We build order-picking systems for online grocers and sell them to warehouses too small for a fixed installation.
We need a tote-lifting picking robot that works along ordinary shelf aisles and fills orders on the spot.

1. We expect 200 a year. Parts and assembly should stay under €35,000 each.
2. It carries two Euro totes, 600 × 400 × 170 mm, with up to 25 kg of goods in each. Either tote must go to and from any shelf, with its floor 400 to 1,800 mm above the ground.
3. Totes stand directly on the shelf, 600 mm side inward, 20 mm apart. Their near face is 60 mm from the robot's side, and they may stand 15 mm off to left or right. The end wall is smooth and lies 12 mm inside the rim.
4. It moves single packed items of up to 2 kg from anywhere on one tote's floor to the other tote. Items lie at random.
5. It travels at 1.5 m/s and takes 3 degree ramps and 5 mm sills.
6. With everything drawn in, it is at most 1,350 mm along the aisle, 900 mm across it and 2,250 mm high. With two empty totes it weighs at most 250 kg, for mezzanine floors.
7. It stands free, and must not tip while it pushes a full tote on to the top shelf.
8. Nothing raised may fall if power fails or one part of the lifting drive breaks.
9. People share the aisles. It must see them all round, and make a category 1 stop (IEC 60204-1) within 1 m from full speed.
10. It runs four hours on a charge. Our 48 V dock touches two pads on one end of the robot, centred 222 and 298 mm above the floor.
11. The warehouse is dry, with cardboard dust.
12. Battery and wheel drives are changed in the aisle without lifting the robot. Staff can push a dead robot away.

The designer's answer:

**What the shelf asks for**

Two full totes weigh 2 × 26.6 kg, or 520 N. With trays and carriage I allow 900 N on the lift. A full tote sliding on a shelf at a friction of 0.5 needs 26.6 × 9.81 × 0.5 = 130 N. At the top shelf that push acts about 1.87 m above the floor, so tipping governs the base. I take 275 kg as the laden mass for driving.

**Two trays side by side, one lift**

Stacked totes would shorten the robot. But the picking tool and its link are 343 mm high and must fit between them, so the upper tote would stand 170 + 343 = 513 mm above the lower. With the upper one at the 400 mm shelf, the lower one would have to be 113 mm below the ground. The trays therefore lie side by side along the aisle, 297 mm each side of one mast.

The arm could have a vertical axis of its own. The trays already travel 1,440 mm, so they make the picking stroke too: the lift raises the tote to the cup. The arm, screen and camera boom are bolted to the mast. The side plates stand 160 mm apart, and the 94 mm wide arm, folded, passes between them. This saves a guide, a motor and a brake. A bought six-axis arm would take much of the cost aim; two joints that swing level suffice.

**Gripping a tote with no room round it**

Forks need a gap below the tote, and side grippers need more than 20 mm between totes. The smooth end wall suits suction. Each tray has a head with two 60 mm cups. At 60 kPa and an effective 50 mm, they hold 2 × 118 = 236 N.

The head runs 675 mm on a size 15 rail, driven by a 100 W servo, a 20:1 gear and a rack. The pinion sits on a hub that slips at 6.4 N m, which at its 32 mm radius is 200 N. Normal work is limited to 150 N. The guides stand 406 mm apart and flare out, so they catch a tote 20 mm off at either side. A sprung stop keeps the tote aboard.

**Standing still on a sprung base**

Two 200 mm wheels drive on the middle line, with two casters ahead of them and two behind. Wheels fixed rigidly would lose grip where a ramp begins: with casters 640 mm apart, a 3 degree change leaves 320 × tan 1.5° = 8.4 mm under the middle. Each wheel therefore hangs on a rocker that gives over 9 mm either way. A 228 N spring at twice the wheel's lever, plus the drive's own weight, presses it down with about 540 N.

Those springs would help to tilt a standing robot, so a spring-applied shoe locks each rocker at rest. I then estimate 240 N at the cups before a caster lifts, against the 200 N slip limit. Heavy parts lie low: a welded steel chassis and the 17 kg battery. The moving carriage is mostly aluminium.

A 3 degree ramp asks 275 × 9.81 × sin 3° = 141 N. The wheels give 2 × 24 N m / 0.1 m = 480 N rated.

**A lift that cannot drop**

A 750 W servo with a 16:1 gear turns a 25-tooth pulley, 200 mm of belt per turn. It gives 1,100 N rated and 3,200 N peak against 900 N, and at 0.6 m/s lifting takes 540 W. A screw would have to span the whole mast and run fast in dust; a 30 mm steel-cord belt is simpler.

Drawn in, the totes' centres lie 260 mm before the rails. A tote on its way out can reach about 530 mm before the shelf takes it: 261 × 0.53 + 639 × 0.26 = 304 N m. Blocks 120 mm apart turn that into 2.5 kN, shared by two size 20 rails.

A motor brake alone fails with the belt. Two 1,000 N brakes therefore grip the rails directly, and shut on loss of power, on a stop, when a roller switch finds the belt slack, or when the motor loses its load.

**An arm with no weight on its motors**

Both joints turn about upright axes, so gravity does not drive them and they need no brakes. Shoulder and elbow share one cartridge: a frameless motor, 50:1 strain wave gear, crossed roller bearing and hollow middle for wires. It gives 39 N m peak. I estimate the loaded arm at 2 kg m² about the shoulder, which allows about 20 rad/s².

The links are 360 and 270 mm. With 260 mm for the outer one the cup would reach 619 mm from the shoulder, and a tote's outer front corner needs 624 mm. A 46 mm cup, with 40 mm inside its lip, holds 75 N at 60 kPa against 20 N of payload. Swung at 20 rad/s² and 0.63 m, 2 kg also pull sideways with 25 N; at a friction of 0.5 that asks 20 + 25 / 0.5 = 70 N, which leaves too little. Its stem gives 25 mm, and a sensor tells the lift to stop once it has risen 3 mm.

**One camera for two totes**

A camera fixed over the middle looks on to the shoulder. Two cameras cost more and stand in the trays' way. One camera on a 180 mm boom swings over either tote, and a 1:1 belt keeps its heading. The arm must be folded straight ahead, and the boom centred, before the trays pass.

**Making 200 a year**

Most plates are laser-cut, and bent where needed, which needs no tooling of its own. Bends are simple, and the tray pan is drilled for both hands. The mast is extruded from its own die: about 360 m a year, with cable hollows and screw ports for nothing. Its rail seats are milled in one set-up. Links are milled, since their bores need milling anyway; cartridge parts are turned. The suction tube is moulded in ABS with a plain two-part mould. Motors, gears, rails, brakes, pump, valves, cups and most of the electronics are bought.

**Power, wires and stopping**

The 48 V 36 Ah battery holds 1,728 Wh, or 432 W over four hours. The 24 V loads are estimated at 240 W, which leaves 190 W for driving and lifting. Three cables and a hose reach the carriage by an energy chain; each head has its own chain, and the arm unplugs at the mast.

Two 275 degree laser scanners at opposite corners look through the gap between skirt and deck. Braking at 1.6 m/s² takes 1.5² / 3.2 = 0.70 m and 275 × 1.6 = 440 N; I estimate 530 N of grip. Down a 3 degree ramp it would take 440 + 141 = 581 N, more than the wheels can pass. With the trays above picking height, speed is held to 0.3 m/s.

**Assembly and service**

The chassis is welded and coated, then takes casters, drives and skirt. The mast is lowered over its lift shaft and bolted on as a unit; deck, battery and tower follow. Blocks, belt and trays come next, and the cross beams last, so that the carriage takes its width from the rails. Arm and boom are built on the bench.

The battery lifts out through a hatch. A drive comes out sideways once its skirt panel, pins and outer lugs are off. The wheel's top and the deck's lower edge both lie at 200 mm, so the deck is cut away over each wheel, which gives 12 mm. The spring comes out with the drive: a forked clamp from the service kit slips behind its ends, where the seats have flats, and draws it from 69 to 50 mm. It stands at 143 mm and the upper seat's screw head ends at 197 mm, so 197 - 143 - 50 = 4 mm are clear. A hex key from the side draws the lock's shoe back, and the lock's switch bars the heads until the key is turned home. A socket for a service pack lets a dead robot raise its trays off the hatches, and a selector frees the wheel brakes.

**Check against the brief**

The model that follows does not yet have the wider stance called for under 7, which holds up its release.

1. Cost: not costed; parts and assembly must be priced against €35,000 before release. The shared lift, two-joint arm, common cartridge, single camera and sheet parts serve it.
2. Totes and heights: the lift reaches 400 to 1,840 mm. The last 40 mm are for the loaded tray's sag, which would leave a lift that ends at 1,800 mm below the top shelf. Even if the tray hung 2 degrees low, its front edge, 565 mm before the rails, would sink by only 565 × sin 2° = 20 mm. Setting a tote down at 1,800 mm is to be tested.
3. Shelf position: met; a tote is set down 67 mm clear of the robot, and 20 mm of side error is caught.
4. Picking: 2 kg isn't shown yet, even for a flat pack gripped near its middle: the arm must swing it more gently, by how much has to be worked out, or the cup must grow; porous, sloping and off-centre packs are to be tested. "Anywhere" is met by calculation: in the outer front corner, the farthest, the cup's centre needs 624 mm from the shoulder and reaches 629 mm.
5. Speed: met, as 860 degrees a second at the wheels give π × 0.2 × 860 / 360 = 1.50 m/s, but only with the trays at or below picking height. The ramp is met by calculation. A 5 mm sill asks an estimated 460 N of 530 N, to be tested; a square 10 mm sill stops the casters.
6. Size: met, 1,182 × 786 × 2,088 mm. Mass: estimated at 200 to 227 kg with two empty totes, under 250 kg by only 23 kg. The wider stance will use some of that, so the mass must be worked out again with it, then weighed.
7. Tipping: missed as drawn, since 240 N against 200 N is too thin a margin for a friction hub, whose slip force scatters. The casters must stand wider across the aisle, and floor plate and skirt must widen with them, as the caster wells already reach the skirt's feet. How much has to be worked out; the width limit leaves 114 mm. The wider stance is then to be tested. Both heads pushing at once would make 2 × 150 = 300 N, so the safety controller lets only one move at a time.
8. Falling: to be tested. The rail brakes are rated at 2,000 N against 900 N, and a check valve keeps the cup's vacuum without power.
9. People: to be tested, both the 0.70 m stop and the view all round, since posts and wheels stand in part of each scanner's field. Their shadows must first be plotted, and posts or scanners moved where both miss a place. Down a ramp the grip allows (530 - 141) / 275 = 1.41 m/s², to which the braking must be eased there. The stop then takes 0.80 m and leaves 0.13 s for scanner, controller and drives to react. If their delay, still to be worked out, is longer, speed down ramps must be held lower.
10. Four hours: to be tested. Dock pads: met, at 222 and 298 mm.
11. Dust: sealed bearings, rail wipers and joint labyrinths, to be tested.
12. Service: met for the battery, once the trays are raised: its 180 × 232 mm pass the hatch's opening of 196 × 278 mm. Pushing works while the backup battery holds the brakes free; the effort is to be tested. Changing a drive is to be tested: its wheel has 12 mm under the deck's edge, the clamp holds its spring 4 mm clear, and the hex key frees its rocker without power.

One more weak spot: driven on to its lower buffers at peak thrust, the lift could bend the plates that carry them. Limit switches slow it first, but should they fail the fault stays open: the 4 mm rest plates must be made thicker, or the thrust limited near the bottom, before release.

design.py (build123d, millimetres) builds the pieces and their assembly, and ends with product, the parts list, where each made piece names the folder of its shop programs. Its other words: bodies: what moves as one, the first standing still; joins: how the copies of a body hold; joints: a tree, each at 0 in the pose drawn; stops: copies that meet at the end of a range; couples: gears, screws, belts and cables; rolls: how it runs on the floor; springs: their two ends; cables: drawn only; order: each copy with the way it comes from, and how far; show: about six seconds of the product at work; along: threaded on before the wire is fixed; yearly: how many are made in a year; spec: the ratings, loads, sizes and flows of such a product; drives: what moves each axis; tools: tool points with their payload. Part 1 of 6:

FILE: design.py
"""Tote-lifting picking robot: a driven base, a mast, two tote trays with suction extractors, and a two-axis arm.

x is the driving direction and y points to the shelf. The arm, screen and camera boom are bolted to the mast: the trays
make the picking stroke, and pass the folded arm and the centred boom on both sides. The boom swings the camera over either tote.
"""

import math
from contextlib import contextmanager

from build123d import *


def pm(size):
    return (-size, size)


def grid(firsts, seconds):
    return [(a, b) for a in firsts for b in seconds]


def ring(diameter, count, start=0):
    turns = [math.radians(start + 360 * k / count) for k in range(count)]
    return [(diameter / 2 * math.cos(t), diameter / 2 * math.sin(t)) for t in turns]


def row(first, step, count):
    return [first + step * k for k in range(count)]


# ---------------------------------------------------------------- sizes: threads
PITCH = {3: 0.5, 4: 0.7, 5: 0.8, 6: 1, 8: 1.25, 10: 1.5, 12: 1.75}
CLEAR = {3: 3.4, 4: 4.5, 5: 5.5, 6: 6.6, 8: 9, 12: 13.5}
LEAD_IN, TIGHT = 0.5, 0.02  # a press fit's hole is TIGHT under size
CLINCH_HOLE = {3: 4.2, 4: 5.4, 5: 6.4}  # sheet that is thinner than its screw gets clinch nuts
STUD_HOLE, STANDOFF_HOLE, PIN_HOLE = 4.04, 4.2, 5 - TIGHT  # for M4 clinch studs, M3 standoffs and 5 mm pins

# ---------------------------------------------------------------- sizes: chassis and running gear
BASE_L, BASE_W, BASE_CUT = 900, 700, 62
FLOOR_Z, FRAME_T = 20, 6
FLOOR_TOP = FLOOR_Z + FRAME_T
FRAME_R, TAB_W, TAB_H, TAB_PLAY = 8, 16, 5, 0.4
BULKHEAD_X, BULKHEAD_W, BULKHEAD_LIP, BULKHEAD_TABS = 150, 540, 50, pm(150)
BULKHEAD_WINDOWS, BULKHEAD_WINDOW_Z, CHARGE_CONTACTOR_Z = pm(85), 115, 165
MAST_PLATE_Z, MAST_PLATE_T = 215, 10
MAST_FOOT = MAST_PLATE_Z + MAST_PLATE_T
MAST_PLATE_SCREW_X, MAST_PLATE_SCREW_YS = 184, (-245, -190, -80, 80, 190, 245)
CASTER_X, CASTER_Y, CASTER_H, CASTER_D, CASTER_TRAIL, CASTER_WELL = 320, 240, 100, 75, 25, 136
CASTER_SCREWS = grid(pm(30), pm(30))
BRIDGE_SPAN, BRIDGE_W, BRIDGE_T, BRIDGE_R = 150, 110, 8, 12
BRIDGE_TOP = CASTER_H + BRIDGE_T
WHEEL_D, WHEEL_W, TRACK, WHEEL_RATIO = 200, 50, 560, 20
# The pivot lies low, so that braking hardly jacks the wheel down. Each wheel bears 540 N and gives 9.5 mm either way, which takes a
# ramp of 3 degrees. At a friction of 0.6 the two pass 530 N in their weaker direction: a 5 mm sill asks 460 N of the laden robot, a stop 440 N.
ROCKER_Y, ROCKER_T, ROCKER_ARM, ROCKER_HORN, ROCKER_SWING = 230, 20, 120, 40, 4.5
PIVOT_D, PIVOT_Z, LIMIT_Z, BUSH_D, LUG_GAP, LUG_T, LUG_W = 16, 45, 87, 18, 1.3, 12, 28
ROCKER_DROP, ROCKER_PINS = WHEEL_D / 2 - PIVOT_Z, [(-ROCKER_ARM, PIVOT_Z), (ROCKER_ARM, LIMIT_Z)]
OUTER_LUG_Y, INNER_LUG_Y = ROCKER_Y + ROCKER_T + LUG_GAP, ROCKER_Y - LUG_GAP - LUG_T / 2
ANGLE_H, ANGLE_FOOT, ANGLE_T, ANGLE_ROOT, LUG_SCREWS, LUG_SPOT_FACE = 75, 50, 6, 7, (26, 41), (25, 0.5)
# Whenever the robot stands, a brake shoe on the bulkhead locks each rocker by its nose. The springs then can't help to tilt it, and its whole
# weight holds it against the extractors' push at the top shelf: 240 N before a caster lifts, against the 200 N at which the pinions slip.
ROCKER_NOSE, LOCK_Z, LOCK_W, LOCK_H, LOCK_L, LOCK_SHOE_D, LOCK_SCREWS = 266, 108, 56, 44, 52, 16, grid(pm(20), [0])
SEAT_T, SEAT_H, SEAT_D, SEAT_SPIGOT, SEAT_FLAT = 3, 12, 38, 29, 15
WHEEL_SPRING_Z = WHEEL_D / 2 + ROCKER_HORN + SEAT_T
WHEEL_SPRING = dict(wire=3.5, outer=37, active_coils=9, free_length=121, fitted_length=MAST_PLATE_Z - SEAT_T - WHEEL_SPRING_Z)

# ---------------------------------------------------------------- sizes: skirt and deck
SKIRT_T, SKIRT_KNEE, SKIRT_BEVEL, SKIRT_FOOT, SKIRT_SCREW_IN = 1.5, 150, 22, 42, 32
CORNER_REACH, CORNER_FOOT_SCREW, STRAP_Z, STRAP_SCREWS = 102, 86, 89, grid([11], pm(41))
CORNER_LUG_W, CORNER_SCREW_Z = 24, 38
DECK_L, DECK_W, DECK_CUT, DECK_LOW, DECK_TOP, DECK_T = 870, 680, 60, 200, 325, 2
POST_Y, POST_XS, POST_AF = 196, (130, 372), 17
REST_T, REST_W, REST_FROM, REST_TO, REST_SCREW_X, BUFFER_X = 4, 66, 78, 385, 250, 190
REST_TAB, REST_TAB_SCREWS = (320, -245), pm(18)
HATCH_XS, HATCH_L, HATCH_W, HATCH_RIM = (-295, 237), 224, 306, 14
HATCH_SCREWS = grid(pm(HATCH_L / 2 - 7), pm(HATCH_W / 2 - 40))
VENT_AT, VENT_HOLES, VENT_SCREWS = (380, -10), row(-54, 40, 4), pm(84)
CONTACT_ZS, CONTACT_L, CONTACT_H, CONTACT_T, CONTACT_SCREWS = (222, 298), 100, 22, 6, pm(30)
CONTACT_MID, CONTACT_BLOCK_T, CONTACT_POCKET, CONTACT_BLOCK_SCREWS, CONTACT_SLEEVE_D = sum(CONTACT_ZS) / 2, 16, 5, pm(45), 8
SWITCH_Z, SWITCH_WINDOW, SWITCH_RECESS, SWITCH_POCKET_SCREWS, SWITCH_SCREWS = 262, 230, 32, pm(138), pm(30)
BUTTON_XS, BUTTON_HOLE = pm(75), 22.3  # for 22 mm buttons, IEC 60947-5
SERVICE_SOCKET_AT, SERVICE_SOCKET_L = (238, 245), 30  # in the deck's end wall, which faces along the aisle and which the trays never cover
LIGHT_YS, LIGHT_Z, LIGHT_IN, LIGHT_SCREW_UP, LIGHT_L, LIGHT_W, BOARD_T = pm(155), 204, 22, 18, 360, 20, 1.6
LIDAR_X, LIDAR_Y, LIDAR_TOP, LIDAR_FOOT_SCREWS, LIDAR_SCREWS, BRACKET_T = 375, -280, 250, grid([-62], pm(14)), grid([0], pm(15)), 3

# ---------------------------------------------------------------- sizes: electrics
BATTERY_X, BATTERY_L, BATTERY_W, BATTERY_H, BATTERY_POSTS = -295, 180, 232, 280, pm(126.5)
BATTERY_STOP_W, BATTERY_STOP_L, BATTERY_PAD_T, BATTERY_BAR_W, BATTERY_SOCKET = 12, 200, 2.5, 20, (62, 68, 236)
PANEL_X, PANEL_L, PANEL_W, PANEL_T = 305, 200, 300, 6
PANEL_SCREWS = grid(pm(92), pm(142))
EAR_T, EAR_OUT = 3, 7
# Units that stand on two ears: length, width, height, sockets on top.
UNITS = {"Servo drive": (104, 34, 120, 3), "Converter": (104, 44, 100, 2), "Contactor": (40, 40, 60, 3), "Fuse block": (100, 44, 45, 6),
         "Vacuum pump": (110, 74, 110, 2), "Brake resistor": (150, 40, 22, 1), "Navigation computer": (180, 110, 55, 4),
         "Vision computer": (130, 105, 55, 3), "Safety controller": (100, 70, 45, 4), "Network switch": (80, 70, 30, 4),
         "Vacuum valve": (50, 24, 32, 3), "Pump relay": (56, 18, 40, 3), "Backup battery": (96, 60, 36, 3)}
# On the electronics plate: x, y and turn.
PANEL_UNITS = {"Servo drive": [(32, y, 0) for y in (-115, -75, -35)], "Converter": [(32, 12, 0)], "Vacuum pump": [(30, 88, 0)],
               "Contactor": [(-70, y, 90) for y in (-98, -28)], "Fuse block": [(-70, 78, 90)], "Pump relay": [(20, 138, 0)]}
RESISTOR_AT, BRANCH_FUSES_AT = (-95, 0, 90), (172, 0, 90)
TOWER_W, TOWER_FROM, TOWER_TO, TOWER_TOP, TOWER_CUT, TOWER_T, HOOD_T = 110, -105, 230, 660, 75, 3, 2  # the rail brakes pass it with 8 mm
TOWER_FOOT_SCREWS = grid([-31], (-80, 60, 205))
TOWER_PILLARS = [(-88, 350), (213, 350), (-45, 643), (140, 643)]  # no screw head stands in the rail brakes' lane
# On the tower's plate: y, z and turn.
TOWER_UNITS = {"Navigation computer": (35, 410, 0), "Vision computer": (-5, 560, 0), "Safety controller": (150, 515, 0), "Network switch": (122, 590, 0),
               "Backup battery": (176, 410, 90)}
TOWER_CABLE_WAY, TOWER_OPENING, TRIM_T, TOWER_GRILLE = (17, 195), (62, 50, 15), 2, grid([-83], row(500, 9, 4))
SUNK_AT, SUNK_WINDOW, SUNK_SIZE, SUNK_STUDS = (47, 402), (244, 110), (256, 140), grid(pm(95), pm(63))  # the sunk panel in the tower's +x side
STAY_W, STAY_H, STAY_L, STAY_MAST_SCREWS, STAY_HOOD_SCREWS = 70, 40, 55, grid(pm(22), [TOWER_TOP + 26]), grid(pm(22), [-80])
SLOPE_STOP, SLOPE_KEY, PLUG_D, SIDE_PLUG, FRONT_PLUG = -20, 30, 16, (-78, 380), (0, 348)  # down the slope from its middle; two blanking plugs
FAN_Z, FAN_D, FAN_T, FAN_FLANGE_T, FAN_STUDS = 450, 60, 15, 4, grid(pm(25), pm(25))

# Servo motors with their brakes, by flange: length, pilot, bolt circle, screw, shaft diameter, shaft length.
SERVOS = {40: (115, 30, 46, 3, 8, 18), 60: (135, 50, 70, 5, 14, 28), 80: (170, 70, 90, 6, 19, 28)}
# Planetary gears by body: length, pilot, bolt circle, screw, collar, shaft diameter.
GEARS = {40: (64, 26, 34, 4, 12, 10), 80: (90, 60, 70, 6, 25, 20)}
SERVO_FLANGE_T, SUN_WALL, KEY_W, KEY_L, KEY_SEAT = 6, 9, 6, 28, 3.5

# ---------------------------------------------------------------- sizes: mast and lift
MAST_W, MAST_BACK, MAST_FRONT, MAST_TOP, MAST_WALL, MAST_FRONT_WALL, RAIL_PAD = 100, -315, -120, 2027, 5, 8, 10
GROOVE_BACK, GROOVE_FRONT, GROOVE_FLOOR = -220, -163, -15
MAST_PORTS = [(-39, -304), (39, -304), (-39, -231), (15, -229), (-39, -172)]
MAST_FRONT_WAY, MAST_SIDE_WAYS, MAST_WAY_D = (-18, -143), [(-270, 248), (-245, 1765)], 24  # for cables
COVER_T, COVER_SCREWS, COVER_FOOT_SCREWS = 2, grid((-280, -195), row(480, 470, 4)), grid(row(-24, 24, 3), (238, 280))
CAP_T = 10
RAIL_Y, RAIL_Z, RAIL_L = -135, 335, 1675
RAIL_EDGE, RAIL_RIB_W, RAIL_RIB_H, RAIL_STOCK = RAIL_Y - 10, 5, 3, 1  # each rail lies on a milled seat, against a milled rib
RAIL_SCREW_ZS = row(RAIL_Z + 20, 60, 28)
# Profile rails by size: height, web under the screw head, screw, block width, length and top, block screws across and along.
RAILS = {15: (15, 9.7, 4, 34, 61, 28, 26, 26), 20: (17.5, 9, 5, 44, 77, 30, 32, 36)}
LIFT_X, LIFT_Y, LIFT_LOW, LIFT_HIGH, LIFT_RATIO, LIFT_RANGE = 25, -183, 275, 2053, 16, (-350, 1090)  # the top shelf is at 1050; the rest is for the loaded tray's sag
LIFT_TEETH, LIFT_PITCH, LIFT_PULLEY_D, LIFT_BELT_W, LIFT_BELT_T, LIFT_PULLEY_W = 25, 8, 62.3, 30, 2.5, 37
LIFT_FLANGE_Y, LIFT_FLANGE_T, LIFT_FLANGE_SCREWS = -102, 16, pm(38)
TAIL_Y, TAIL_T, TAIL_SEAT, TAIL_SHOULDER, TAIL_BEARING_W, TAIL_SCREWS = -204, 14, 42 - TIGHT, 36, 12, pm(28)
LIFT_SHAFT_IN, LIFT_COLLAR_D, LIFT_SHAFT_WAY, MAST_PIN_HOLE, SWITCH_PITCH = 36, 24, 28, 5 + TIGHT, 1
AXLE_BLOCK_YS, AXLE_BLOCK_T, AXLE_BLOCK_H, AXLE_D = (LIFT_Y - 27, LIFT_Y + 27), 12, 23, 12
AXLE_SCREWS, AXLE_JACKS, AXLE_GAP = pm(21.5), pm(12), 4  # the jack screws set the gap from 2.5 to 7, which is over one tooth of belt
# Energy chains: height in the plane of the bend, width and bend radius.
CHAINS, CHAIN_WALL, CHAIN_FLOOR = {"lift": (24, 20, 42), "tray": (18, 32, 28)}, 3, 4
CHAIN_Y, CHAIN_TOP, CHAIN_OUT = -230, 1670, 73  # the side plate passes the bracket with 5 mm, and no screw stands on it
CHAIN_BRACKET_SCREWS, CHAIN_STRIP_SCREWS = grid([-282], (1700, 1935)), (365, 700, 1040)
CHAIN_ANCHOR_ZS, CHAIN_START, STRIP_T = (CHAIN_TOP + 14, CHAIN_TOP + 32), CHAIN_TOP + 42, 2
LIMIT_SWITCHES, SWITCH_GAP = grid([-250], (385, 1830)), 2  # they see the side plate, and slow the lift before each end
# In the groove, the strand that carries the trays presses a sprung roller 6 mm in. Taut, with 700 N or more, it gives 0.7 mm to the
# roller's 5 N; slack, it is pushed aside, and the contacts open after 3 mm.
BELT_SWITCH, BELT_SWITCH_L, BELT_ROLLER_D = (LIFT_Y - 5, 365), 17, 8

# ---------------------------------------------------------------- sizes: carriage and trays (z from the trays' underside)
TRAY_Z, TRAY_X, TRAY_W, TRAY_BACK, TRAY_FRONT, PAN_T, PAN_WALL = 700, 297, 414, -338, 418, 3, 45
SIDE_X, SIDE_T, CARRIAGE_H, GUARD_H = 80, 10, 200, 95
BLOCK_ZS, BRAKE_Z, BRAKE_L, BRAKE_SCREWS, BRAKE_CABLE = (40, 160), 100, 40, grid(pm(16), pm(10)), (-88, 28)
BEAM_L, BEAM_T, BEAM_H, BEAM_SCREW_ZS, BEAM_LEAD_IN = 960, 12, 48, (9, 32), (10, 7)  # the lead-in lifts a tote from a shelf that is 7 mm low
PAN_SIDE_SCREWS, PAN_END_SCREWS = grid((-230, -60, 120, 290), [25]), grid((-155, 0, 155), [15])
PAN_INNER_SCREWS = PAN_SIDE_SCREWS[1:]  # the mast hides the first place
COLLAR_W, COLLAR_T, COLLAR_L, COLLAR_TOP, COLLAR_SCREWS = 124, 3, 72, 168, grid(pm(25), [36])
DUCT_L, DUCT_W, DUCT_H = 84, 12, 28
CLAMP_Z, CLAMP_L, CLAMP_W, CLAMP_PLATE_T, CLAMP_SQUEEZE = 105, 180, 52, 5, 0.3  # eleven teeth of each end of the belt
CLAMP_SCREWS, CLAMP_SINK, CLAMP_BLOCK_SCREWS = grid(pm(19.5), row(-67.5, 45, 4)), 8.5, grid([0], row(-45, 30, 4))
JUNCTION_Y, JUNCTION_L, JUNCTION_T, JUNCTION_SCREWS, CABLE_WINDOW = -303, 66, 24, grid(pm(7), [44]), (-297, 24)
GUARD_T, GUIDE_T, GUIDE_LOW, GUIDE_HIGH, GUIDE_FROM, GUARD_FROM, FLARE, FLARE_L = 2, 4, 108, 195, -30, -270, 20, 40
GUIDE_FLARE_Y, GUIDE_FLARE_L, GUARD_FLARE_Y, GUIDE_SCREWS = 305, 55, 328, grid((-14, 125, 280), [80])
STOP_AT, STOP_SCREWS, STOP_BOX = (30, 52), grid(pm(24), [20]), 50
ROLLER_X, ROLLER_FROM, ROLLER_L, ROLLER_SCREW_YS, TOTE_FLOOR = 165, -236, 640, (-200, 90, 360), 50
# The extractor's rail, rack, chain and tote stop, with x pointing away from the mast
TRAY_RAIL_X, TRAY_RAIL_Y, TRAY_RAIL_L, BAR_W, BAR_T, BAR_SHORT = 22, -334, 748, 30, 12, 4
TRAY_RAIL_SCREW_YS, BAR_SCREW_YS = row(TRAY_RAIL_Y + 14, 60, 13), row(-290, 180, 4) + [370]
BLOCK_TOP = PAN_T + BAR_T + RAILS[15][5]
RACK_X, RACK_FROM, RACK_L, RACK_W, RACK_BAR_H, RACK_SCREW_YS = -21, -312, 710, 15, 25, row(-282, 130, 6)
RACK_SHIM, RACK_TAP = 3, 11  # the shims at each screw are chosen from 1.8 to 4.2, for 0.1 of backlash all along the stroke
RACK_Z = PAN_T + RACK_BAR_H + RACK_SHIM
RACK_PITCH_Z = RACK_Z + RACK_W - 1  # module 1
PINION_TEETH, PINION_KEY, REACH_RATIO, STROKE = 64, 3, 20, 675
SLIP_HUB_D, SLIP_SEAT_D, SLIP_NUT_H, SLIP_FORCE = 36, 22, 8, 200  # the pinion slips at about this push; the robot tilts at 240, too thin a margin until its casters stand wider
END_BUFFER_Z, END_BUFFER_D, END_BUFFER_L = 36, 15, 28  # the head meets them 0.5 mm past each end of its stroke, and has 5 mm more
# The chain's loop begins at the end of its fixed run, and goes half as far as the head: on the front buffer its outside is at 410, 5 short of the
# pan's wall, and 4 mm of chain are to spare. No screw stands in its lane.
TRAY_CHAIN_X, TRAY_CHAIN_YS, TRAY_CHAIN_SCREWS = -108, (-240, 32.5), (-231, -213)
TOTE_STOP_X, TOTE_STOP_W, TOTE_STOP_YS, TOTE_STOP_SCREWS, TOTE_STOP_TOP, TOTE_STOP_DROP = 122, 30, (364, 411), (372, 402), 60, 13
TIE_HOLES = grid((-120, 120), (-262, -250)) + grid((116, 128), (-100, 100, 300))  # for the two cables under the pan
TOTE_L, TOTE_W, TOTE_H, TOTE_Y, TOTE_RIB, TOTE_WALL = 600, 400, 170, 125, 12, 3

# ---------------------------------------------------------------- sizes: extractor heads (in the tray's frame)
HEAD_L, HEAD_BACK, HEAD_FRONT, HEAD_SEAM, HEAD_TOP, HEAD_T, HEAD_LID_T, HEAD_END_T = 380, -335, -250, 104, 155, 3, 1.5, 10
SHOE_T, SHOE_Y = 10, -297.5
HEAD_LOW = BLOCK_TOP + SHOE_T
HEAD_FLOOR = HEAD_LOW + HEAD_T
PINION_Y, PINION_Z, PINION_SLOT = -295, RACK_PITCH_Z + PINION_TEETH / 2, (19, 55)
DRIVE_BRACKET_X, DRIVE_BRACKET_T, DRIVE_EAR_H, DRIVE_BRACKET_SCREWS = -6, 8, 10, pm(25)
# Two lugs hang under a head: one tows the chain, the other meets the buffers. x, y and turn
HEAD_LUG_L, HEAD_LUG_T, HEAD_LUG_LOW, HEAD_LUG_SCREWS, CHAIN_END_SCREW_ZS = 24, 12, 5, grid(pm(6.5), [0]), (12, 27)
TOW_X = TRAY_CHAIN_X + 2 * CHAINS["tray"][2]
TOW_LUG, BUFFER_LUG = (TOW_X - (CHAINS["tray"][0] + HEAD_LUG_L) / 2, -318, 0), (62, SHOE_Y, 90)
HEAD_CABLE_WAY, HEAD_VENTS, HEAD_END_HOLES = (-47, -309), grid(pm(105), [72]), grid((-305, -280), [80])
HEAD_FRONT_ZS, HEAD_REAR_Z, HEAD_LID_SCREWS = (76, 132), 88, grid((-312, -276), (108, 142))
CUP_XS, CUP_Z, CUP_D, CUP_STEM_L, CUP_STEM_D = pm(76), 118, 60, 40, 24
NIPPLE, AIRWAY = (10, 14), 8.5  # the thread for a cup or fitting, its depth, and its core hole
PAD_XS, PAD_Z, PAD_SCREWS = pm(150), 136, pm(10)
HEAD_VALVE_AT, HEAD_BOARD_AT = (-135, 112), (-132, -292)
VALVE_BOARD_L, VALVE_BOARD_W, VALVE_BOARD_SCREWS, STANDOFF_H = 76, 46, grid(pm(33), pm(18)), 8
VALVE_BOARD_PLUGS, LIGHT_PLUG, PLUG_H, BOARD_SCREW_HOLE = {"supply": (-29, 0), "valve": (29, 0), "reader": (12, -16)}, (170, 0), 6, 3.2

# ---------------------------------------------------------------- sizes: arm
ARM_TOP, SHOULDER_Y, LINK_W, LINK_H, LINK_WALL, LINK_SKIN, LINK_ROUND, LID_T, LINK_GAP = 1462, -35, 94, 68, 5, 4, 6, 2, 3
INNER_L, OUTER_L, SHOULDER_ANGLE, ELBOW_ANGLE, ARM_RATIO = 360, 270, -34.5, -120, 50
SHOULDER_RANGE, ELBOW_RANGE = pm(100), (-330, -5)  # from straight ahead; the elbow folds at -180, and opens far enough for the totes' corners
ARM_PLATE_T, ARM_PLATE_SCREWS, ARM_PLATE_DOWELS, DIAMOND_SHANK = 12, grid(pm(32), (-152, 16)), [(0, -130), (0, -56)], 6
SHOULDER_BACK = MAST_FRONT + ARM_PLATE_T - SHOULDER_Y
SHOULDER_SCREWS, ARM_CABLE_DROP, GUSSET_SCREWS = grid(pm(37), (-44, -18)), 13, grid(pm(36), [-64])
DRIVER_Y, DRIVER_SCREWS, ELBOW_DRIVER_X = -56, grid(pm(20), [0]), 240
INNER_LID_SCREWS, OUTER_LID_SCREWS = grid((51, 180, 308), pm(39)), grid((38, 218), pm(39))
ARM_BOARD_X, ARM_VALVE_X, HOSE_WAY_D, ARM_HOSE_DROP, ARM_HOSE_X, TIP_HOLE_Z = 86, 166, 24, 155, 85, -12
# Joint cartridge, z up from its output face.
JOINT_DROP, JOINT_D, JOINT_SEAT, JOINT_BARREL_D, JOINT_BARREL_TOP, JOINT_COVER_TOP = 98, 84, 38, 62, 62, 66
JOINT_BORE, CROSS_ROLLER_H, SPLINE_LOW, SPLINE_TOP, HUB_H, HUB_PILOT, LINK_FLOOR = 70, 12, 20, 26, 8, 20, 8
LOW_BEARING_Z, HIGH_BEARING_Z, ROTOR_BEARING_W, WAVE_SPRING_H, FLANGE_TOP = 31.5, 59.8, 4, 0.8, 30
STATOR_D, STATOR_LOW, STATOR_TOP, END_TURNS, COVER_SPIGOT, ENCODER_Z, TUBE_D, TUBE_TOP = 50, 40.5, 54.5, 4, 2.5, 70, 16, 75
JOINT_SCREWS, STACK_SCREWS, HUB_SCREWS, CUP_SCREWS = ring(77, 6, 30), ring(62, 6, 30), ring(29, 6), ring(29, 6, 30)
WAVE_SCREWS, MOTOR_COVER_SCREWS, ENCODER_SCREWS, MOTOR_LEAD = ring(31, 4), ring(56, 4, 45), ring(45, 2, 90), (-22, 0)
ROTOR_BORE, HUB_BORE, TUBE_BUSH_D, TUBE_BUSH_L, TUBE_PLAY = 17, 14, 18, 10, 0.04
ROTOR_SEAT, ROTOR_LIP, TUBE_WALL, LINER_T = 16.015, 15, 1, 0.6  # radii of the sliding seats and the shoulders for two 6705 bearings
STOP_PIN_R, STOP_PIN_IN, LINK_PIN_R, LINK_PIN_PAST, LINK_PIN_HOLE = 29.5, 7, 28.5, 17.5, 6 - TIGHT
# Suction tool, z up, with 0 at the outer link's underside and the tool below it.
TUBE_L, TUBE_FLANGE_D, TUBE_FLANGE_H, TUBE_TIP_D, TUBE_SCREWS = 175, 74, 24, 33, ring(62, 4, 45)
TUBE_SKIN, TUBE_SEAT_D, TUBE_SEAT_L, FLUTE_D, FLUTES, DRAFT, PIN_DRAFT = 2.5, 28, 20, 26, ring(72, 4, 45), 1, 0.6
GUIDE_TOP, GUIDE_SEAT, PISTON_TOP, STEM_END, STEM_TRAVEL, TOOL_L = -122, -137, -174, -232, 25, 275
STEM_D, STEM_BORE, STEM_AIRWAY_L, PISTON_D, CLIP_GROOVE_D, CLIP_GROOVE_W = 12, 6.8, 66, 19.8, 10, 1.3
STEM_TOP, STEM_NIPPLE = GUIDE_TOP + 12, (8, 10)
# A ring magnet on the stem lies beside a Hall switch, which a nylon carrier holds
CARRIER_LOW, CARRIER_TOP, CARRIER_BORE, CARRIER_D, SENSOR_R, SENSOR_D, SENSOR_L = GUIDE_TOP - 9, GUIDE_TOP + 14, 21, 34, 13.75, 4, 18
MAGNET_Z, MAGNET_D, MAGNET_H = GUIDE_TOP + CLIP_GROOVE_W, 18, 4
STEM_SPRING = dict(wire=1.1, outer=17.5, active_coils=5, free_length=44, fitted_length=GUIDE_SEAT - PISTON_TOP)

# ---------------------------------------------------------------- sizes: camera and screen
BOOM_Y, BOOM_L, BOOM_W, BOOM_TOP, BOOM_PLATE_T, BOOM_H, BOOM_SWING = -60, 180, 90, 1660, 6, 44, 90
BOOM_WALL, BOOM_FLOOR, BOOM_CHAMFER, BOOM_PLATE_SCREWS = 10, 4, 6, grid(pm(40), (55, 118, 180))
BOOM_FOOT_T, BOOM_FOOT_ZS, BOOM_SCREWS, BOOM_CABLE_Z, BOOM_CABLE_WAY = 12, (1560, 1775), grid(pm(32), (1574, 1760)), 1758, 18
ACTUATOR_W, ACTUATOR_H, ACTUATOR_FLANGE_D, ACTUATOR_FLANGE_T, ACTUATOR_FLANGE_SCREWS = 80, 76, 60, 6, ring(44, 4, 45)
ACTUATOR_Z = BOOM_TOP + ACTUATOR_FLANGE_T + ACTUATOR_H / 2
ACTUATOR_SCREWS = grid(pm(28), [ACTUATOR_Z + z for z in pm(26)])
# A belt runs inside the boom from a fixed pulley to the camera's, so that the camera keeps its heading
BOOM_PULLEY_D, BOOM_TEETH, BOOM_PITCH, BOOM_PULLEY_W, BOOM_HUB, BOOM_BELT_W, BOOM_BELT_T = 37, 24, 5, 14, (24, 4), 9, 2
BOOM_SEAT, BOOM_BEARING_W, BOOM_LIP, BOOM_LIP_D = 28 - TIGHT, 8, 2, 24  # for 6001 bearings: two at the tip, and one at the root that centres the fixed pulley
BOOM_STEP = 2  # a spacer under each pulley, which bears on the inner ring alone
BOOM_IDLER_X, BOOM_IDLER_D, BOOM_IDLER_FOOT, BOOM_TAKE_UP = 14.5, 30, 18, 8  # it bears on the belt's back; its slot takes up 3.8 mm of belt
ACTUATOR_PILOT, BOOM_DOWELS, BOOM_DOWEL_IN = (20, 4), grid(pm(40), [25]), (11, 13)  # a pilot, a dowel and a diamond pin put the root bearing on the actuator's axis
SPINDLE_Z, SPINDLE_D, SPINDLE_FLANGE_D, SPINDLE_FLANGE_T, SPINDLE_SCREWS, SPINDLE_KEY = 1603, 12, 36, 5, ring(26, 4, 45), (4, 12, 2.5)
BOOM_BRACKET_W, BOOM_BRACKET_T, BOOM_BRACKET_SCREWS = 50, 16, pm(15)
CAMERA_Y, CAMERA_Z, CAMERA_TILT, CAMERA_L, CAMERA_W, CAMERA_H, CAMERA_CAP_L = 130, 1574, 8, 430, 68, 60, 45
CAMERA_SCREWS, CAMERA_SOCKET = grid(pm(12), (-55, 35)), (0, 85)
HANGER_W, HANGER_T, HANGER_SPAN, HANGER_BRIM = 44, 2, 62, 28
SCREEN_Y, SCREEN_Z, SCREEN_TILT, SCREEN_W, SCREEN_H, SCREEN_T = -68, 1165, 7, 84, 250, 14
SCREEN_SCREWS, SCREEN_SIDE_SCREWS, SCREEN_CABLE_Z = grid(pm(24), (1085, 1245)), pm(95), 1165

# ================================================================ features
WAYS = {"+x": (1, 0, 0), "-x": (-1, 0, 0), "+y": (0, 1, 0), "-y": (0, -1, 0), "+z": (0, 0, 1), "-z": (0, 0, -1)}
CUT = Mode.SUBTRACT
HANGING = (Align.CENTER, Align.CENTER, Align.MAX)


def frame(origin, z, x=None):
    """A place whose z and x axes point the named ways."""
    return Plane(origin=origin, z_dir=WAYS[z], x_dir=WAYS[x or ("+y" if z[1] == "x" else "+x")]).location


def spots(way, level, points):
    """Places for holes and screws on the face at that level which looks that way; a point gives the other two coordinates."""
    k = "xyz".index(way[1])
    return [frame((*p[:k], level, *p[k:]), way) for p in points]


def moved(points, du, dv):
    return [(u + du, v + dv) for u, v in points]


def on(place, places):
    return [place * p for p in places]


def across_y(y):
    """A sketch plane with x and z as its axes; it extrudes toward -y."""
    return Plane.XZ.offset(-y)


def block(xs, ys, zs, mode=Mode.ADD):
    with Locations(tuple(sum(pair) / 2 for pair in (xs, ys, zs))):
        Box(*(abs(b - a) for a, b in (xs, ys, zs)), mode=mode)


def disc(d, low, high, mode=Mode.ADD):
    with Locations((0, 0, high)):
        Cylinder(d / 2, high - low, align=HANGING, mode=mode)


def bore(places, d, depth, mode=CUT):
    with Locations(*places):
        Cylinder(d / 2, depth, align=HANGING, mode=mode)


def boss(places, d, height):
    bore([p * Pos(0, 0, height) for p in places], d, height, Mode.ADD)


def tap(places, d, depth):
    """A blind thread, with its core hole three pitches deeper."""
    bore(places, d, depth)
    bore(places, round(d - PITCH[d] + 0.01, 1), depth + 3 * PITCH[d])


def sink(places, d, wide):
    """A 90 degree countersink or lead-in at the mouth of a hole."""
    with Locations(*places):
        Cone(d / 2, wide / 2, (wide - d) / 2, align=HANGING, mode=CUT)


def turned(points, mode=Mode.ADD):
    """Revolves an outline of (radius, z) points about z."""
    revolve(Face(Wire.make_polygon([(r, 0, z) for r, z in points])), Axis.Z, mode=mode)


def octagon(length, width, cut, inset=0):
    x, y, c = length / 2 - inset, width / 2 - inset, cut - inset * (2 - math.sqrt(2))
    return [(x, c - y), (x, y - c), (x - c, y), (c - x, y), (-x, y - c), (-x, c - y), (c - x, -y), (x - c, -y)]


def folded(points, t, r):
    """The section of a bent sheet: one skin runs through the points, the metal lies to their left, and r is the inside radius."""
    points = [Vector(p) for p in points]
    ways = [(b - a).normalized() for a, b in zip(points, points[1:])]
    lefts = [Vector(-w.Y, w.X) for w in ways]
    edges, ends = [], []
    for off in (0, t):
        at = points[0] + lefts[0] * off
        ends.append(at)
        for corner, a, b, left_a, left_b in zip(points[1:], ways, ways[1:], lefts, lefts[1:]):
            radius = r + t if a.cross(b).Z > 0 else -r
            centre = corner - a * abs(radius) * math.tan(math.radians(a.get_angle(b)) / 2) + left_a * radius
            arc = [centre - n * (radius - off) for n in (left_a, (left_a + left_b).normalized(), left_b)]
            edges += [Edge.make_line(at, arc[0])] if (arc[0] - at).length > 1e-6 else []
            edges.append(Edge.make_three_point_arc(*arc))
            at = arc[2]
        ends.append(points[-1] + lefts[-1] * off)
        edges.append(Edge.make_line(at, ends[-1]))
    return Face(Wire([*edges, Edge.make_line(ends[0], ends[2]), Edge.make_line(ends[1], ends[3])]))


def flange(a, b, up, height, t, relief=0):
    """Bends a wall toward up from the edge a-b of a sheet's outer skin, which runs anticlockwise seen from up. The inside
    radius is t. With a relief, the bend stops short of both corners, and the wall above it closes them."""
    a, b, up = Vector(a), Vector(b), Vector(WAYS[up])
    along, length = (b - a).normalized(), (b - a).length
    plane = Plane(origin=a + along * relief, x_dir=along.cross(up), z_dir=-along)
    extrude(plane * folded([(0, 0), (2 * t, 0), (2 * t, height)], t, t), length - 2 * relief, dir=along)
    if relief:
        wall = Face(Wire.make_polygon([(t, 3 * t), (2 * t, 3 * t), (2 * t, height), (t, height)]))
        extrude(plane.offset(relief + t / 4) * wall, length + t / 2, dir=along)


def sides(points):
    return list(zip(points, points[1:] + points[:1]))


def unit_screws(name):
    return grid(pm(UNITS[name][0] / 2 + EAR_OUT), [0])


def stand(x, y, turn, z=0):
    return Pos(x, y, z) * Rot(0, 0, turn)


def block_screws(size):
    return grid(pm(RAILS[size][6] / 2), pm(RAILS[size][7] / 2))


def gear_screws(size):
    return ring(GEARS[size][2], 4, 45)


def servo_screws(size):
    return ring(SERVOS[size][2], 4, 45)


# ================================================================ chassis
HALF_TURNS = [Rot(0, 0, 0), Rot(0, 0, 180)]
BRIDGES = [stand(x, y, 0 if x > 0 else 180) for x, y in grid(pm(CASTER_X), pm(CASTER_Y))]
CORNERS = [stand(sx * BASE_L / 2, sy * BASE_W / 2, turn) for sx, sy, turn in ((1, 1, 0), (-1, 1, 90), (-1, -1, 180), (1, -1, 270))]
SIDE_SKIRTS = [turn * Pos(0, -BASE_W / 2, 0) for turn in HALF_TURNS]
END_SKIRTS = [turn * stand(BASE_L / 2, 0, 90) for turn in HALF_TURNS]
LIDARS = [turn * stand(LIDAR_X, LIDAR_Y, -45) for turn in HALF_TURNS]
CORNER_FEET = [(-CORNER_FOOT_SCREW, -SKIRT_SCREW_IN), (-SKIRT_SCREW_IN, -CORNER_FOOT_SCREW)]
CORNER_FACE = frame((-BASE_CUT / 2, -BASE_CUT / 2, CORNER_SCREW_Z), "+z") * Rot(0, 0, 135) * Rot(90, 0, 0)  # the screw in a corner's slanted wall
SKIRT_FEET = [tuple((p * Pos(*foot)).position)[:2] for p in CORNERS for foot in CORNER_FEET]
LUG_FEET = grid(pm(ROCKER_ARM), [y for v in LUG_SCREWS for y in pm(OUTER_LUG_Y + v)])
LOCKS = [frame((0, y, LOCK_Z), "+x") for y in pm(ROCKER_Y + ROCKER_T / 2)]  # on a bulkhead's inner face
CHARGE_CONTACTOR = frame((FRAME_T, 0, CHARGE_CONTACTOR_Z), "+x", "+z")  # on a bulkhead


def make_floor_plate():
    with BuildPart() as plate:
        with BuildSketch(Plane.XY.offset(FLOOR_Z)):
            Polygon(*octagon(BASE_L, BASE_W, BASE_CUT, 1), align=None)
            with Locations(*grid([0], pm(BASE_W / 2))):
                RectangleRounded(174, BASE_W - TRACK + WHEEL_W + 8, 6, mode=CUT)  # open to the edge, so that a drive comes out sideways
            with Locations(*grid(pm(CASTER_X), pm(CASTER_Y))):
                Circle(CASTER_WELL / 2, mode=CUT)
            with Locations((32, 0)):
                RectangleRounded(194, 380, 20, mode=CUT)  # lets cooling air to the wheel motors
            with Locations((BATTERY_X, 0), (PANEL_X, 0)):
                RectangleRounded(130, 210, 20, mode=CUT)  # save weight under the battery and the electronics
            # Slots for the tabs of the pieces that are welded on.
            legs = [x + u for x in pm(CASTER_X) for u in pm((BRIDGE_SPAN + BRIDGE_T) / 2)]
            for points, size in ((grid(pm(BULKHEAD_X + FRAME_T / 2), BULKHEAD_TABS), (FRAME_T, TAB_W)), (grid(legs, pm(CASTER_Y)), (BRIDGE_T, TAB_W)),
                                 (grid(pm(ROCKER_ARM), pm(INNER_LUG_Y)), (TAB_W, LUG_T))):
                with Locations(*points):
                    Rectangle(size[0] + TAB_PLAY, size[1] + TAB_PLAY, mode=CUT)
        extrude(amount=FRAME_T)
        for points, d in ((SKIRT_FEET, 5), (LUG_FEET, 6), (moved(PANEL_SCREWS, PANEL_X, 0), 5), (grid([BATTERY_X], BATTERY_POSTS), 6)):
            bore(spots("+z", FLOOR_TOP, points), d, FRAME_T)
        bore(on(stand(*RESISTOR_AT), spots("+z", FLOOR_TOP, unit_screws("Brake resistor"))), 4, FRAME_T)
    return plate.part


def make_bulkhead():
    with BuildPart() as wall:
        section = folded([(0, FLOOR_TOP), (0, MAST_PLATE_Z), (BULKHEAD_LIP, MAST_PLATE_Z)][::-1], FRAME_T, FRAME_R)
        extrude(Plane.XZ * section, BULKHEAD_W / 2, both=True)
        for y in BULKHEAD_TABS:
            block((0, FRAME_T), (y - TAB_W / 2, y + TAB_W / 2), (FLOOR_TOP - TAB_H, FLOOR_TOP))
        with BuildSketch(Plane.YZ):
            with Locations(*grid(BULKHEAD_WINDOWS, [BULKHEAD_WINDOW_Z])):
                RectangleRounded(130, 124, 20)
        extrude(amount=FRAME_T, mode=CUT)
        bore(spots("+z", MAST_PLATE_Z, grid([MAST_PLATE_SCREW_X - BULKHEAD_X], MAST_PLATE_SCREW_YS)), 6, FRAME_T)
        bore(on(CHARGE_CONTACTOR, spots("+z", 0, unit_screws("Contactor"))), 4, FRAME_T)
        for lock in LOCKS:
            bore(on(lock, spots("-z", 0, [(0, 0)])), LOCK_SHOE_D + 2, FRAME_T)
            bore(on(lock, spots("-z", 0, LOCK_SCREWS)), CLEAR[6], FRAME_T)
    return wall.part


def make_caster_bridge():
    half = BRIDGE_SPAN / 2 + BRIDGE_T
    with BuildPart() as bridge:
        section = folded([(half, FLOOR_TOP), (half, BRIDGE_TOP), (-half, BRIDGE_TOP), (-half, FLOOR_TOP)], BRIDGE_T, BRIDGE_R)
        extrude(Plane.XZ * section, BRIDGE_W / 2, both=True)
        for x in (-half, half - BRIDGE_T):
            block((x, x + BRIDGE_T), pm(TAB_W / 2), (FLOOR_TOP - TAB_H, FLOOR_TOP))
        bore(spots("+z", BRIDGE_TOP, CASTER_SCREWS), 8, BRIDGE_T)
        bore(spots("+z", BRIDGE_TOP, grid([POST_XS[1] - CASTER_X], pm(CASTER_Y - POST_Y))), 6, BRIDGE_T)
        bore(on(Pos(-CASTER_X, CASTER_Y, 0) * LIDARS[0], spots("+z", BRIDGE_TOP, LIDAR_FOOT_SCREWS)), 5, BRIDGE_T)
    return bridge.part


def make_inner_lug():
    """Tapped for both pins, so that it serves either end of a rocker."""
    with BuildPart() as lug:
        with BuildSketch(Plane.XZ):
            with Locations((0, LIMIT_Z)):
                Circle(LUG_W / 2)
            with Locations((0, (LIMIT_Z + FLOOR_TOP) / 2)):
                Rectangle(LUG_W, LIMIT_Z - FLOOR_TOP)
            with Locations((0, FLOOR_TOP - TAB_H / 2)):
                Rectangle(TAB_W, TAB_H)
        extrude(amount=LUG_T / 2, both=True)
        bore(spots("+y", LUG_T / 2, grid([0], (PIVOT_Z, LIMIT_Z))), 12, LUG_T)
    return lug.part


def make_outer_lug():
    """An angle about its heel. It finds its place on the pin before its screws are drawn tight, and comes off to free the drive.
    The spot face takes the section's root radius away from under the pivot pin's head; elsewhere that radius is left off"""
    with BuildPart() as lug:
        block(pm(LUG_W / 2), (0, ANGLE_T), (0, ANGLE_H))
        block(pm(LUG_W / 2), (0, ANGLE_FOOT), (0, ANGLE_T))
        bore(spots("+y", ANGLE_T, [(0, PIVOT_Z - FLOOR_TOP)]), *LUG_SPOT_FACE)
        bore(spots("+y", ANGLE_T, [(0, z - FLOOR_TOP) for z in (PIVOT_Z, LIMIT_Z)]), PIVOT_D, ANGLE_T)
        bore(spots("+z", ANGLE_T, grid([0], LUG_SCREWS)), CLEAR[6], ANGLE_T)
    return lug.part


def make_corner_lug():
    """About its screw; its face at z = 0 lies inside a skirt corner."""
    foot = FLOOR_TOP - CORNER_SCREW_Z
    with BuildPart() as lug:
        with BuildSketch():
            Circle(CORNER_LUG_W / 2)
            Rectangle(CORNER_LUG_W, -foot, align=(Align.CENTER, Align.MAX))
        extrude(amount=-FRAME_T)
        bore(spots("+z", 0, [(0, 0)]), 5, FRAME_T)
    return lug.part


def make_rocker():
    """About the wheel's axis. It swings on the eye at -x; the slot at +x limits it, the spring stands on the horn above, and the lock
    bears on the nose, which is an arc about the eye."""
    eye, pin = (Vector(x, z - WHEEL_D / 2) for x, z in ROCKER_PINS)
    swing = ROCKER_SWING - math.degrees(0.2 / (pin - eye).length)  # less the pin's play
    with BuildPart() as rocker:
        with BuildSketch(Plane.XZ) as outline:
            Polygon((-136, -70), (-95, -70), (-40, -51), (150, -51), (150, ROCKER_HORN), (98, ROCKER_HORN), (98, 0), (62, 0), (30, 48), (-30, 48), (-70, -10), (-136, -38), align=None)
            with Locations(eye):
                Circle(ROCKER_NOSE, mode=Mode.INTERSECT)
            fillet(outline.vertices().filter_by(lambda v: v.Y < ROCKER_HORN - 1 or v.X < 50), 12)
            SlotArc(Edge.make_three_point_arc(*[eye + (pin - eye).rotate(Axis.Z, turn) for turn in (-swing, 0, swing)]), PIVOT_D + 0.4, mode=CUT)
        extrude(amount=ROCKER_T / 2, both=True)
        for point, d in (((0, 0), GEARS[80][1]), ((-ROCKER_ARM, -ROCKER_DROP), BUSH_D)):
            bore(spots("+y", ROCKER_T / 2, [point]), d, ROCKER_T)
            sink(spots("+y", ROCKER_T / 2, [point]) + spots("-y", -ROCKER_T / 2, [point]), d, d + 2 * LEAD_IN)
        bore(spots("+y", ROCKER_T / 2, gear_screws(80)), CLEAR[6], ROCKER_T)
        tap(spots("+z", ROCKER_HORN, [(ROCKER_ARM, 0)]), 6, 12)
    return rocker.part


def make_spring_seat():
    with BuildPart() as seat:
        hole, r, spigot = CLEAR[6] / 2, SEAT_D / 2, SEAT_SPIGOT / 2
        turned([(hole, 0), (r, 0), (r, SEAT_T), (spigot, SEAT_T), (spigot, SEAT_H - 1), (spigot - 1, SEAT_H), (hole, SEAT_H)])
        for side in pm(1):
            block((side * SEAT_FLAT, side * SEAT_D), pm(SEAT_D), (0, SEAT_T), CUT)  # flats, where a forked clamp gets behind the spring's end
    return seat.part


def coil(sizes):
    with BuildPart() as spring:
        disc(sizes["outer"], 0, sizes["fitted_length"])
        disc(sizes["outer"] - 2 * sizes["wire"], 0, sizes["fitted_length"], CUT)
    return spring.part


def make_wheel_spring():
    return coil(WHEEL_SPRING)


LIFT_FEET = [(LIFT_X + x, LIFT_FLANGE_Y - LIFT_FLANGE_T / 2) for x in LIFT_FLANGE_SCREWS] + [(LIFT_X + x, TAIL_Y - TAIL_T / 2) for x in TAIL_SCREWS]
MAST_PLATE_SCREWS = grid(pm(MAST_PLATE_SCREW_X), MAST_PLATE_SCREW_YS)
SPRING_POINTS = grid([ROCKER_ARM], pm(ROCKER_Y + ROCKER_T / 2))


def make_mast_plate():
    half = BULKHEAD_X + BULKHEAD_LIP
    with BuildPart() as plate:
        with BuildSketch() as outline:
            Polygon((-half, -270), (-70, -322), (70, -322), (half, -270), (half, 270), (-half, 270), align=None)
            fillet(outline.vertices(), 10)
            with Locations((0, 95)):
                RectangleRounded(200, 270, 20, mode=CUT)
            with Locations(MAST_FRONT_WAY):
                SlotOverall(40, 26, mode=CUT)
        extrude(amount=MAST_PLATE_T)
        bore(spots("+z", MAST_PLATE_T, MAST_PORTS + LIFT_FEET), CLEAR[8], MAST_PLATE_T)
        bore(spots("+z", MAST_PLATE_T, MAST_PLATE_SCREWS), CLEAR[6], MAST_PLATE_T)
        bore(spots("+z", MAST_PLATE_T, SPRING_POINTS + grid(pm(POST_XS[0]), pm(POST_Y))), 6, MAST_PLATE_T)
        bore(on(stand(*BRANCH_FUSES_AT), spots("+z", MAST_PLATE_T, unit_screws("Fuse block"))), 4, MAST_PLATE_T)
    return plate.part


# ================================================================ skirt and deck
def lap_screws(span):
    return spots("-y", 0, [(x, STRAP_Z + v) for u, v in STRAP_SCREWS for x in pm(span / 2 - CORNER_REACH - u)])


def skirt_panel(span):
    """Its outer face lies at y = 0; its foot stiffens it, and lies on the floor plate."""
    with BuildPart() as panel:
        section = folded([(SKIRT_BEVEL, SKIRT_KNEE + SKIRT_BEVEL), (0, SKIRT_KNEE), (0, FLOOR_TOP), (SKIRT_FOOT, FLOOR_TOP)], SKIRT_T, SKIRT_T)
        extrude(Plane.YZ * section, span / 2 - CORNER_REACH - 0.5, both=True)
        bore(lap_screws(span), CLEAR[4], SKIRT_T)
    return panel.part


def make_side_skirt():
    return skirt_panel(BASE_L)


def make_end_skirt():
    return skirt_panel(BASE_W)

def make_skirt_corner():
    """About the point where the two sides of the skirt would meet. Each of its three walls has the skirt's bevel."""
    t, up, root, slant = SKIRT_T, Vector(0, 0, 1), math.sqrt(2), SKIRT_BEVEL * math.sqrt(2)
    outline = [(0, -CORNER_REACH), (0, -BASE_CUT), (-BASE_CUT, 0), (-CORNER_REACH, 0)]
    with BuildPart() as corner:
        extrude(Plane.XY.offset(FLOOR_TOP + 2 * t) * folded(outline, t, t), SKIRT_KNEE - FLOOR_TOP - 4 * t, dir=up)
        for k, (a, b) in enumerate(sides(outline)[:3]):
            a, b = Vector(*a, SKIRT_KNEE), Vector(*b, SKIRT_KNEE)
            along, length, first, last = (b - a).normalized(), (b - a).length, k > 0, k < 2  # first and last: that end is mitred
            inward = up.cross(along)
            bend = Plane(a + along * 2 * first, inward, along) * folded([(1, 1), (0, 0), (0, -2 * t)], t, t)
            extrude(bend, length - 2 * (first + last), dir=along)
            bevel = Face(Wire.make_polygon([(2 * first, root), (length - 2 * last, root), (length - 9.8 * last, slant), (9.8 * first, slant)]))
            extrude(Plane(a, along, up - inward) * bevel, t, dir=inward - up)
        for a, b in (((-2 * t, -CORNER_REACH), (-2 * t, -70)), ((-70, -2 * t), (-CORNER_REACH, -2 * t))):
            a, b = Vector(*a, FLOOR_TOP), Vector(*b, FLOOR_TOP)
            inward = up.cross(b - a).normalized()
            extrude(Plane(a - inward * 2 * t, inward, b - a) * folded([(0, 2 * t), (0, 0), (SKIRT_FOOT, 0)], t, t), (b - a).length, dir=b - a)
        bore(spots("+z", FLOOR_TOP + t, CORNER_FEET) + [CORNER_FACE], CLEAR[5], t)
    return corner.part


def make_skirt_strap():
    """Behind the seam between a corner and a panel."""
    with BuildPart() as strap:
        with BuildSketch():
            RectangleRounded(44, 104, 3)
        extrude(amount=DECK_T / 2, both=True)
        bore(spots("+z", DECK_T / 2, STRAP_SCREWS), CLINCH_HOLE[4], DECK_T)
    return strap.part


REST_SCREWS = grid((*POST_XS, *(-x for x in POST_XS)), pm(POST_Y))
REST_MIDDLE_SCREWS = grid(pm(REST_SCREW_X), pm(POST_Y))
REST_TAB_FEET = grid([x + u for x in pm(REST_TAB[0]) for u in REST_TAB_SCREWS], [REST_TAB[1]])
LID_SCREWS = [p for x in HATCH_XS for p in moved(HATCH_SCREWS, x, 0)] + moved(grid([0], VENT_SCREWS), *VENT_AT)
DECK_NUTS = LID_SCREWS + TOWER_FOOT_SCREWS + REST_MIDDLE_SCREWS + REST_TAB_FEET


def make_deck():
    """A lid with eight walls bent down; the two walls over the lidars are shorter."""
    outline = octagon(DECK_L, DECK_W, DECK_CUT, 2 * DECK_T)
    with BuildPart() as deck:
        with BuildSketch(Plane.XY.offset(DECK_TOP)):
            Polygon(*outline, align=None)
            with Locations((0, (MAST_BACK + MAST_FRONT) / 2 - 0.5)):
                RectangleRounded(MAST_W + 10, MAST_FRONT - MAST_BACK + 7, 3, mode=CUT)
            with Locations((0, MAST_FRONT - 42)):
                RectangleRounded(MAST_W + 42, 90, 3, mode=CUT)  # rails and belt
            high, _, bend = CHAINS["lift"]
            with Locations((MAST_W / 2, CHAIN_Y - bend)):
                RectangleRounded(2 * (CHAIN_OUT + 3) - MAST_W, 2 * bend + high + 6, 3, mode=CUT)  # the chain's loop dips in
            with Locations(*grid(HATCH_XS, [0])):
                RectangleRounded(HATCH_L - 2 * HATCH_RIM, HATCH_W - 2 * HATCH_RIM, 8, mode=CUT)
            with Locations(TOWER_CABLE_WAY):
                RectangleRounded(*TOWER_OPENING, mode=CUT)
            with Locations(VENT_AT):
                RectangleRounded(20, 150, 3, mode=CUT)
        extrude(amount=-DECK_T)
        for k, (a, b) in enumerate(sides(outline)):
            flange((*b, DECK_TOP), (*a, DECK_TOP), "-z", DECK_TOP - DECK_LOW - (18 if k % 4 == 3 else 0), DECK_T, relief=2)
        # Both side walls are cut away over the wheels, so that a drive comes out sideways; on the mast's side the cut is also the window at its foot.
        for ys, high in (((-DECK_W / 2, DECK_T - DECK_W / 2), 290), ((DECK_W / 2 - DECK_T, DECK_W / 2), WHEEL_D + 12)):
            block(pm(130), ys, (DECK_LOW - 1, high), CUT)
        block(pm(SWITCH_WINDOW / 2), (DECK_W / 2 - DECK_T, DECK_W / 2), (SWITCH_Z - 28, SWITCH_Z + 28), CUT)
        with BuildSketch(Plane.YZ.offset(DECK_L / 2)):
            with Locations(*grid([0], CONTACT_ZS)):
                RectangleRounded(CONTACT_L + 6, CONTACT_H + 6, 7)
            with Locations(SERVICE_SOCKET_AT):
                Circle(BUTTON_HOLE / 2)
        extrude(amount=-DECK_T, mode=CUT)
        bore(spots("+z", DECK_TOP, REST_SCREWS), CLEAR[8], DECK_T)
        bore(spots("+z", DECK_TOP, DECK_NUTS), CLINCH_HOLE[4], DECK_T)
        lights = [p for turn in HALF_TURNS for p in on(turn, spots("+x", DECK_L / 2, grid(LIGHT_YS, [LIGHT_Z + LIGHT_SCREW_UP])))]
        bore(lights + spots("+x", DECK_L / 2, grid(CONTACT_BLOCK_SCREWS, [CONTACT_MID])) + spots("+y", DECK_W / 2, grid(SWITCH_POCKET_SCREWS, [SWITCH_Z])), CLEAR[4], DECK_T)
    return deck.part


def make_hatch():
    with BuildPart() as hatch:
        with BuildSketch():
            RectangleRounded(HATCH_L, HATCH_W, 16)
            with Locations(*HATCH_SCREWS):
                Circle(CLEAR[4] / 2, mode=CUT)
        extrude(amount=DECK_T)
    return hatch.part


def make_vent_strip():
    with BuildPart() as strip:
        with BuildSketch():
            RectangleRounded(34, 190, 3)
            with Locations(*grid([0], VENT_HOLES)):
                RectangleRounded(15, 15, 1.5, mode=CUT)
            with Locations(*grid([0], VENT_SCREWS)):
                Circle(CLEAR[4] / 2, mode=CUT)
        extrude(amount=DECK_T)
    return strip.part


def make_rest_plate():
    """Its buffer stops the trays 5 mm under their lowest place."""
    with BuildPart() as plate:
        with BuildSketch():
            with Locations(((REST_FROM + REST_TO) / 2, 0)):
                RectangleRounded(REST_TO - REST_FROM, REST_W, 3)
        extrude(amount=REST_T)
        bore(spots("+z", REST_T, grid(POST_XS, [0])), CLEAR[6], REST_T)
        bore(spots("+z", REST_T, [(REST_SCREW_X, 0)]), CLEAR[4], REST_T)
        bore(spots("+z", REST_T, [(BUFFER_X, 0)]), 4, REST_T)
    return plate.part


def make_rest_tab():
    with BuildPart() as tab:
        with BuildSketch():
            RectangleRounded(64, 2 * (-REST_TAB[1] - POST_Y) - REST_W - 1, 2)
            with Locations(*grid(REST_TAB_SCREWS, [0])):
                Circle(CLEAR[4] / 2, mode=CUT)
        extrude(amount=GUARD_T)
    return tab.part


def hex_post(length):
    with BuildPart() as post:
        with BuildSketch():
            RegularPolygon(POST_AF / 2, 6, major_radius=False)
        extrude(amount=length)
        tap(spots("+z", length, [(0, 0)]) + spots("-z", 0, [(0, 0)]), 6, 16)
    return post.part


def make_long_post():
    return hex_post(DECK_TOP - DECK_T - BRIDGE_TOP)


def make_short_post():
    return hex_post(DECK_TOP - DECK_T - MAST_FOOT)


def make_battery_post():
    return hex_post(BATTERY_H + BATTERY_PAD_T)


def make_lidar_bracket():
    """About the lidar's axis, x pointing out of the corner; its web stands in the lidar's blind sector."""
    with BuildPart() as bracket:
        section = folded([(-76, BRIDGE_TOP), (-39, BRIDGE_TOP), (-39, LIDAR_TOP), (18, LIDAR_TOP)], BRACKET_T, BRACKET_T + 1)
        extrude(Plane.XZ * section, 25, both=True)
        bore(spots("+z", BRIDGE_TOP + BRACKET_T, LIDAR_FOOT_SCREWS) + spots("+z", LIDAR_TOP + BRACKET_T, LIDAR_SCREWS), CLEAR[6], BRACKET_T)
    return bracket.part


def make_light_bracket():
    """About its heel, which lies inside the deck's end wall."""
    with BuildPart() as bracket:
        extrude(Plane.XZ * folded([(-LIGHT_IN - 10, 0), (0, 0), (0, LIGHT_SCREW_UP + 10)], DECK_T, DECK_T), 12, both=True)
        bore(spots("+x", 0, [(0, LIGHT_SCREW_UP)]), CLINCH_HOLE[4], DECK_T)
        bore(spots("-z", 0, [(-LIGHT_IN, 0)]), CLINCH_HOLE[3], DECK_T)
    return bracket.part


def bare_board(length, width, holes):
    with BuildPart() as board:
        with BuildSketch():
            Rectangle(length, width)
            with Locations(*holes):
                Circle(BOARD_SCREW_HOLE / 2, mode=CUT)
        extrude(amount=BOARD_T)
    return board.part


def make_light_board():
    return bare_board(LIGHT_L, LIGHT_W, grid(LIGHT_YS, [0]))


def make_valve_board():
    return bare_board(VALVE_BOARD_L, VALVE_BOARD_W, VALVE_BOARD_SCREWS)


CONTACT_POINTS, CONTACT_BED = [(0, z - CONTACT_MID) for z in CONTACT_ZS], (CONTACT_L + 0.6, CONTACT_H + 0.6, 4.3)
CONTACT_TERMINALS = grid(CONTACT_SCREWS, [y for _, y in CONTACT_POINTS])


def make_contact_block():
    """Its face at z = 0 lies inside the deck's end wall; y is upright."""
    with BuildPart() as insulator:
        with BuildSketch():
            RectangleRounded(CONTACT_L + 24, 112, 6)
        extrude(amount=-CONTACT_BLOCK_T)
        with BuildSketch():
            with Locations(*CONTACT_POINTS):
                RectangleRounded(*CONTACT_BED)
        extrude(amount=-CONTACT_POCKET, mode=CUT)
        bore(spots("+z", 0, CONTACT_TERMINALS), CONTACT_SLEEVE_D + 0.5, CONTACT_BLOCK_T)  # brass sleeves take the screws' load
        bore(spots("+z", 0, grid(CONTACT_BLOCK_SCREWS, [0])), 4, CONTACT_BLOCK_T)
    return insulator.part


def make_charge_contact():
    with BuildPart() as contact:
        with BuildSketch():
            RectangleRounded(CONTACT_L, CONTACT_H, 4)
        extrude(amount=CONTACT_T)
        bore(spots("+z", CONTACT_T, grid(CONTACT_SCREWS, [0])), 4, CONTACT_T)
    return contact.part
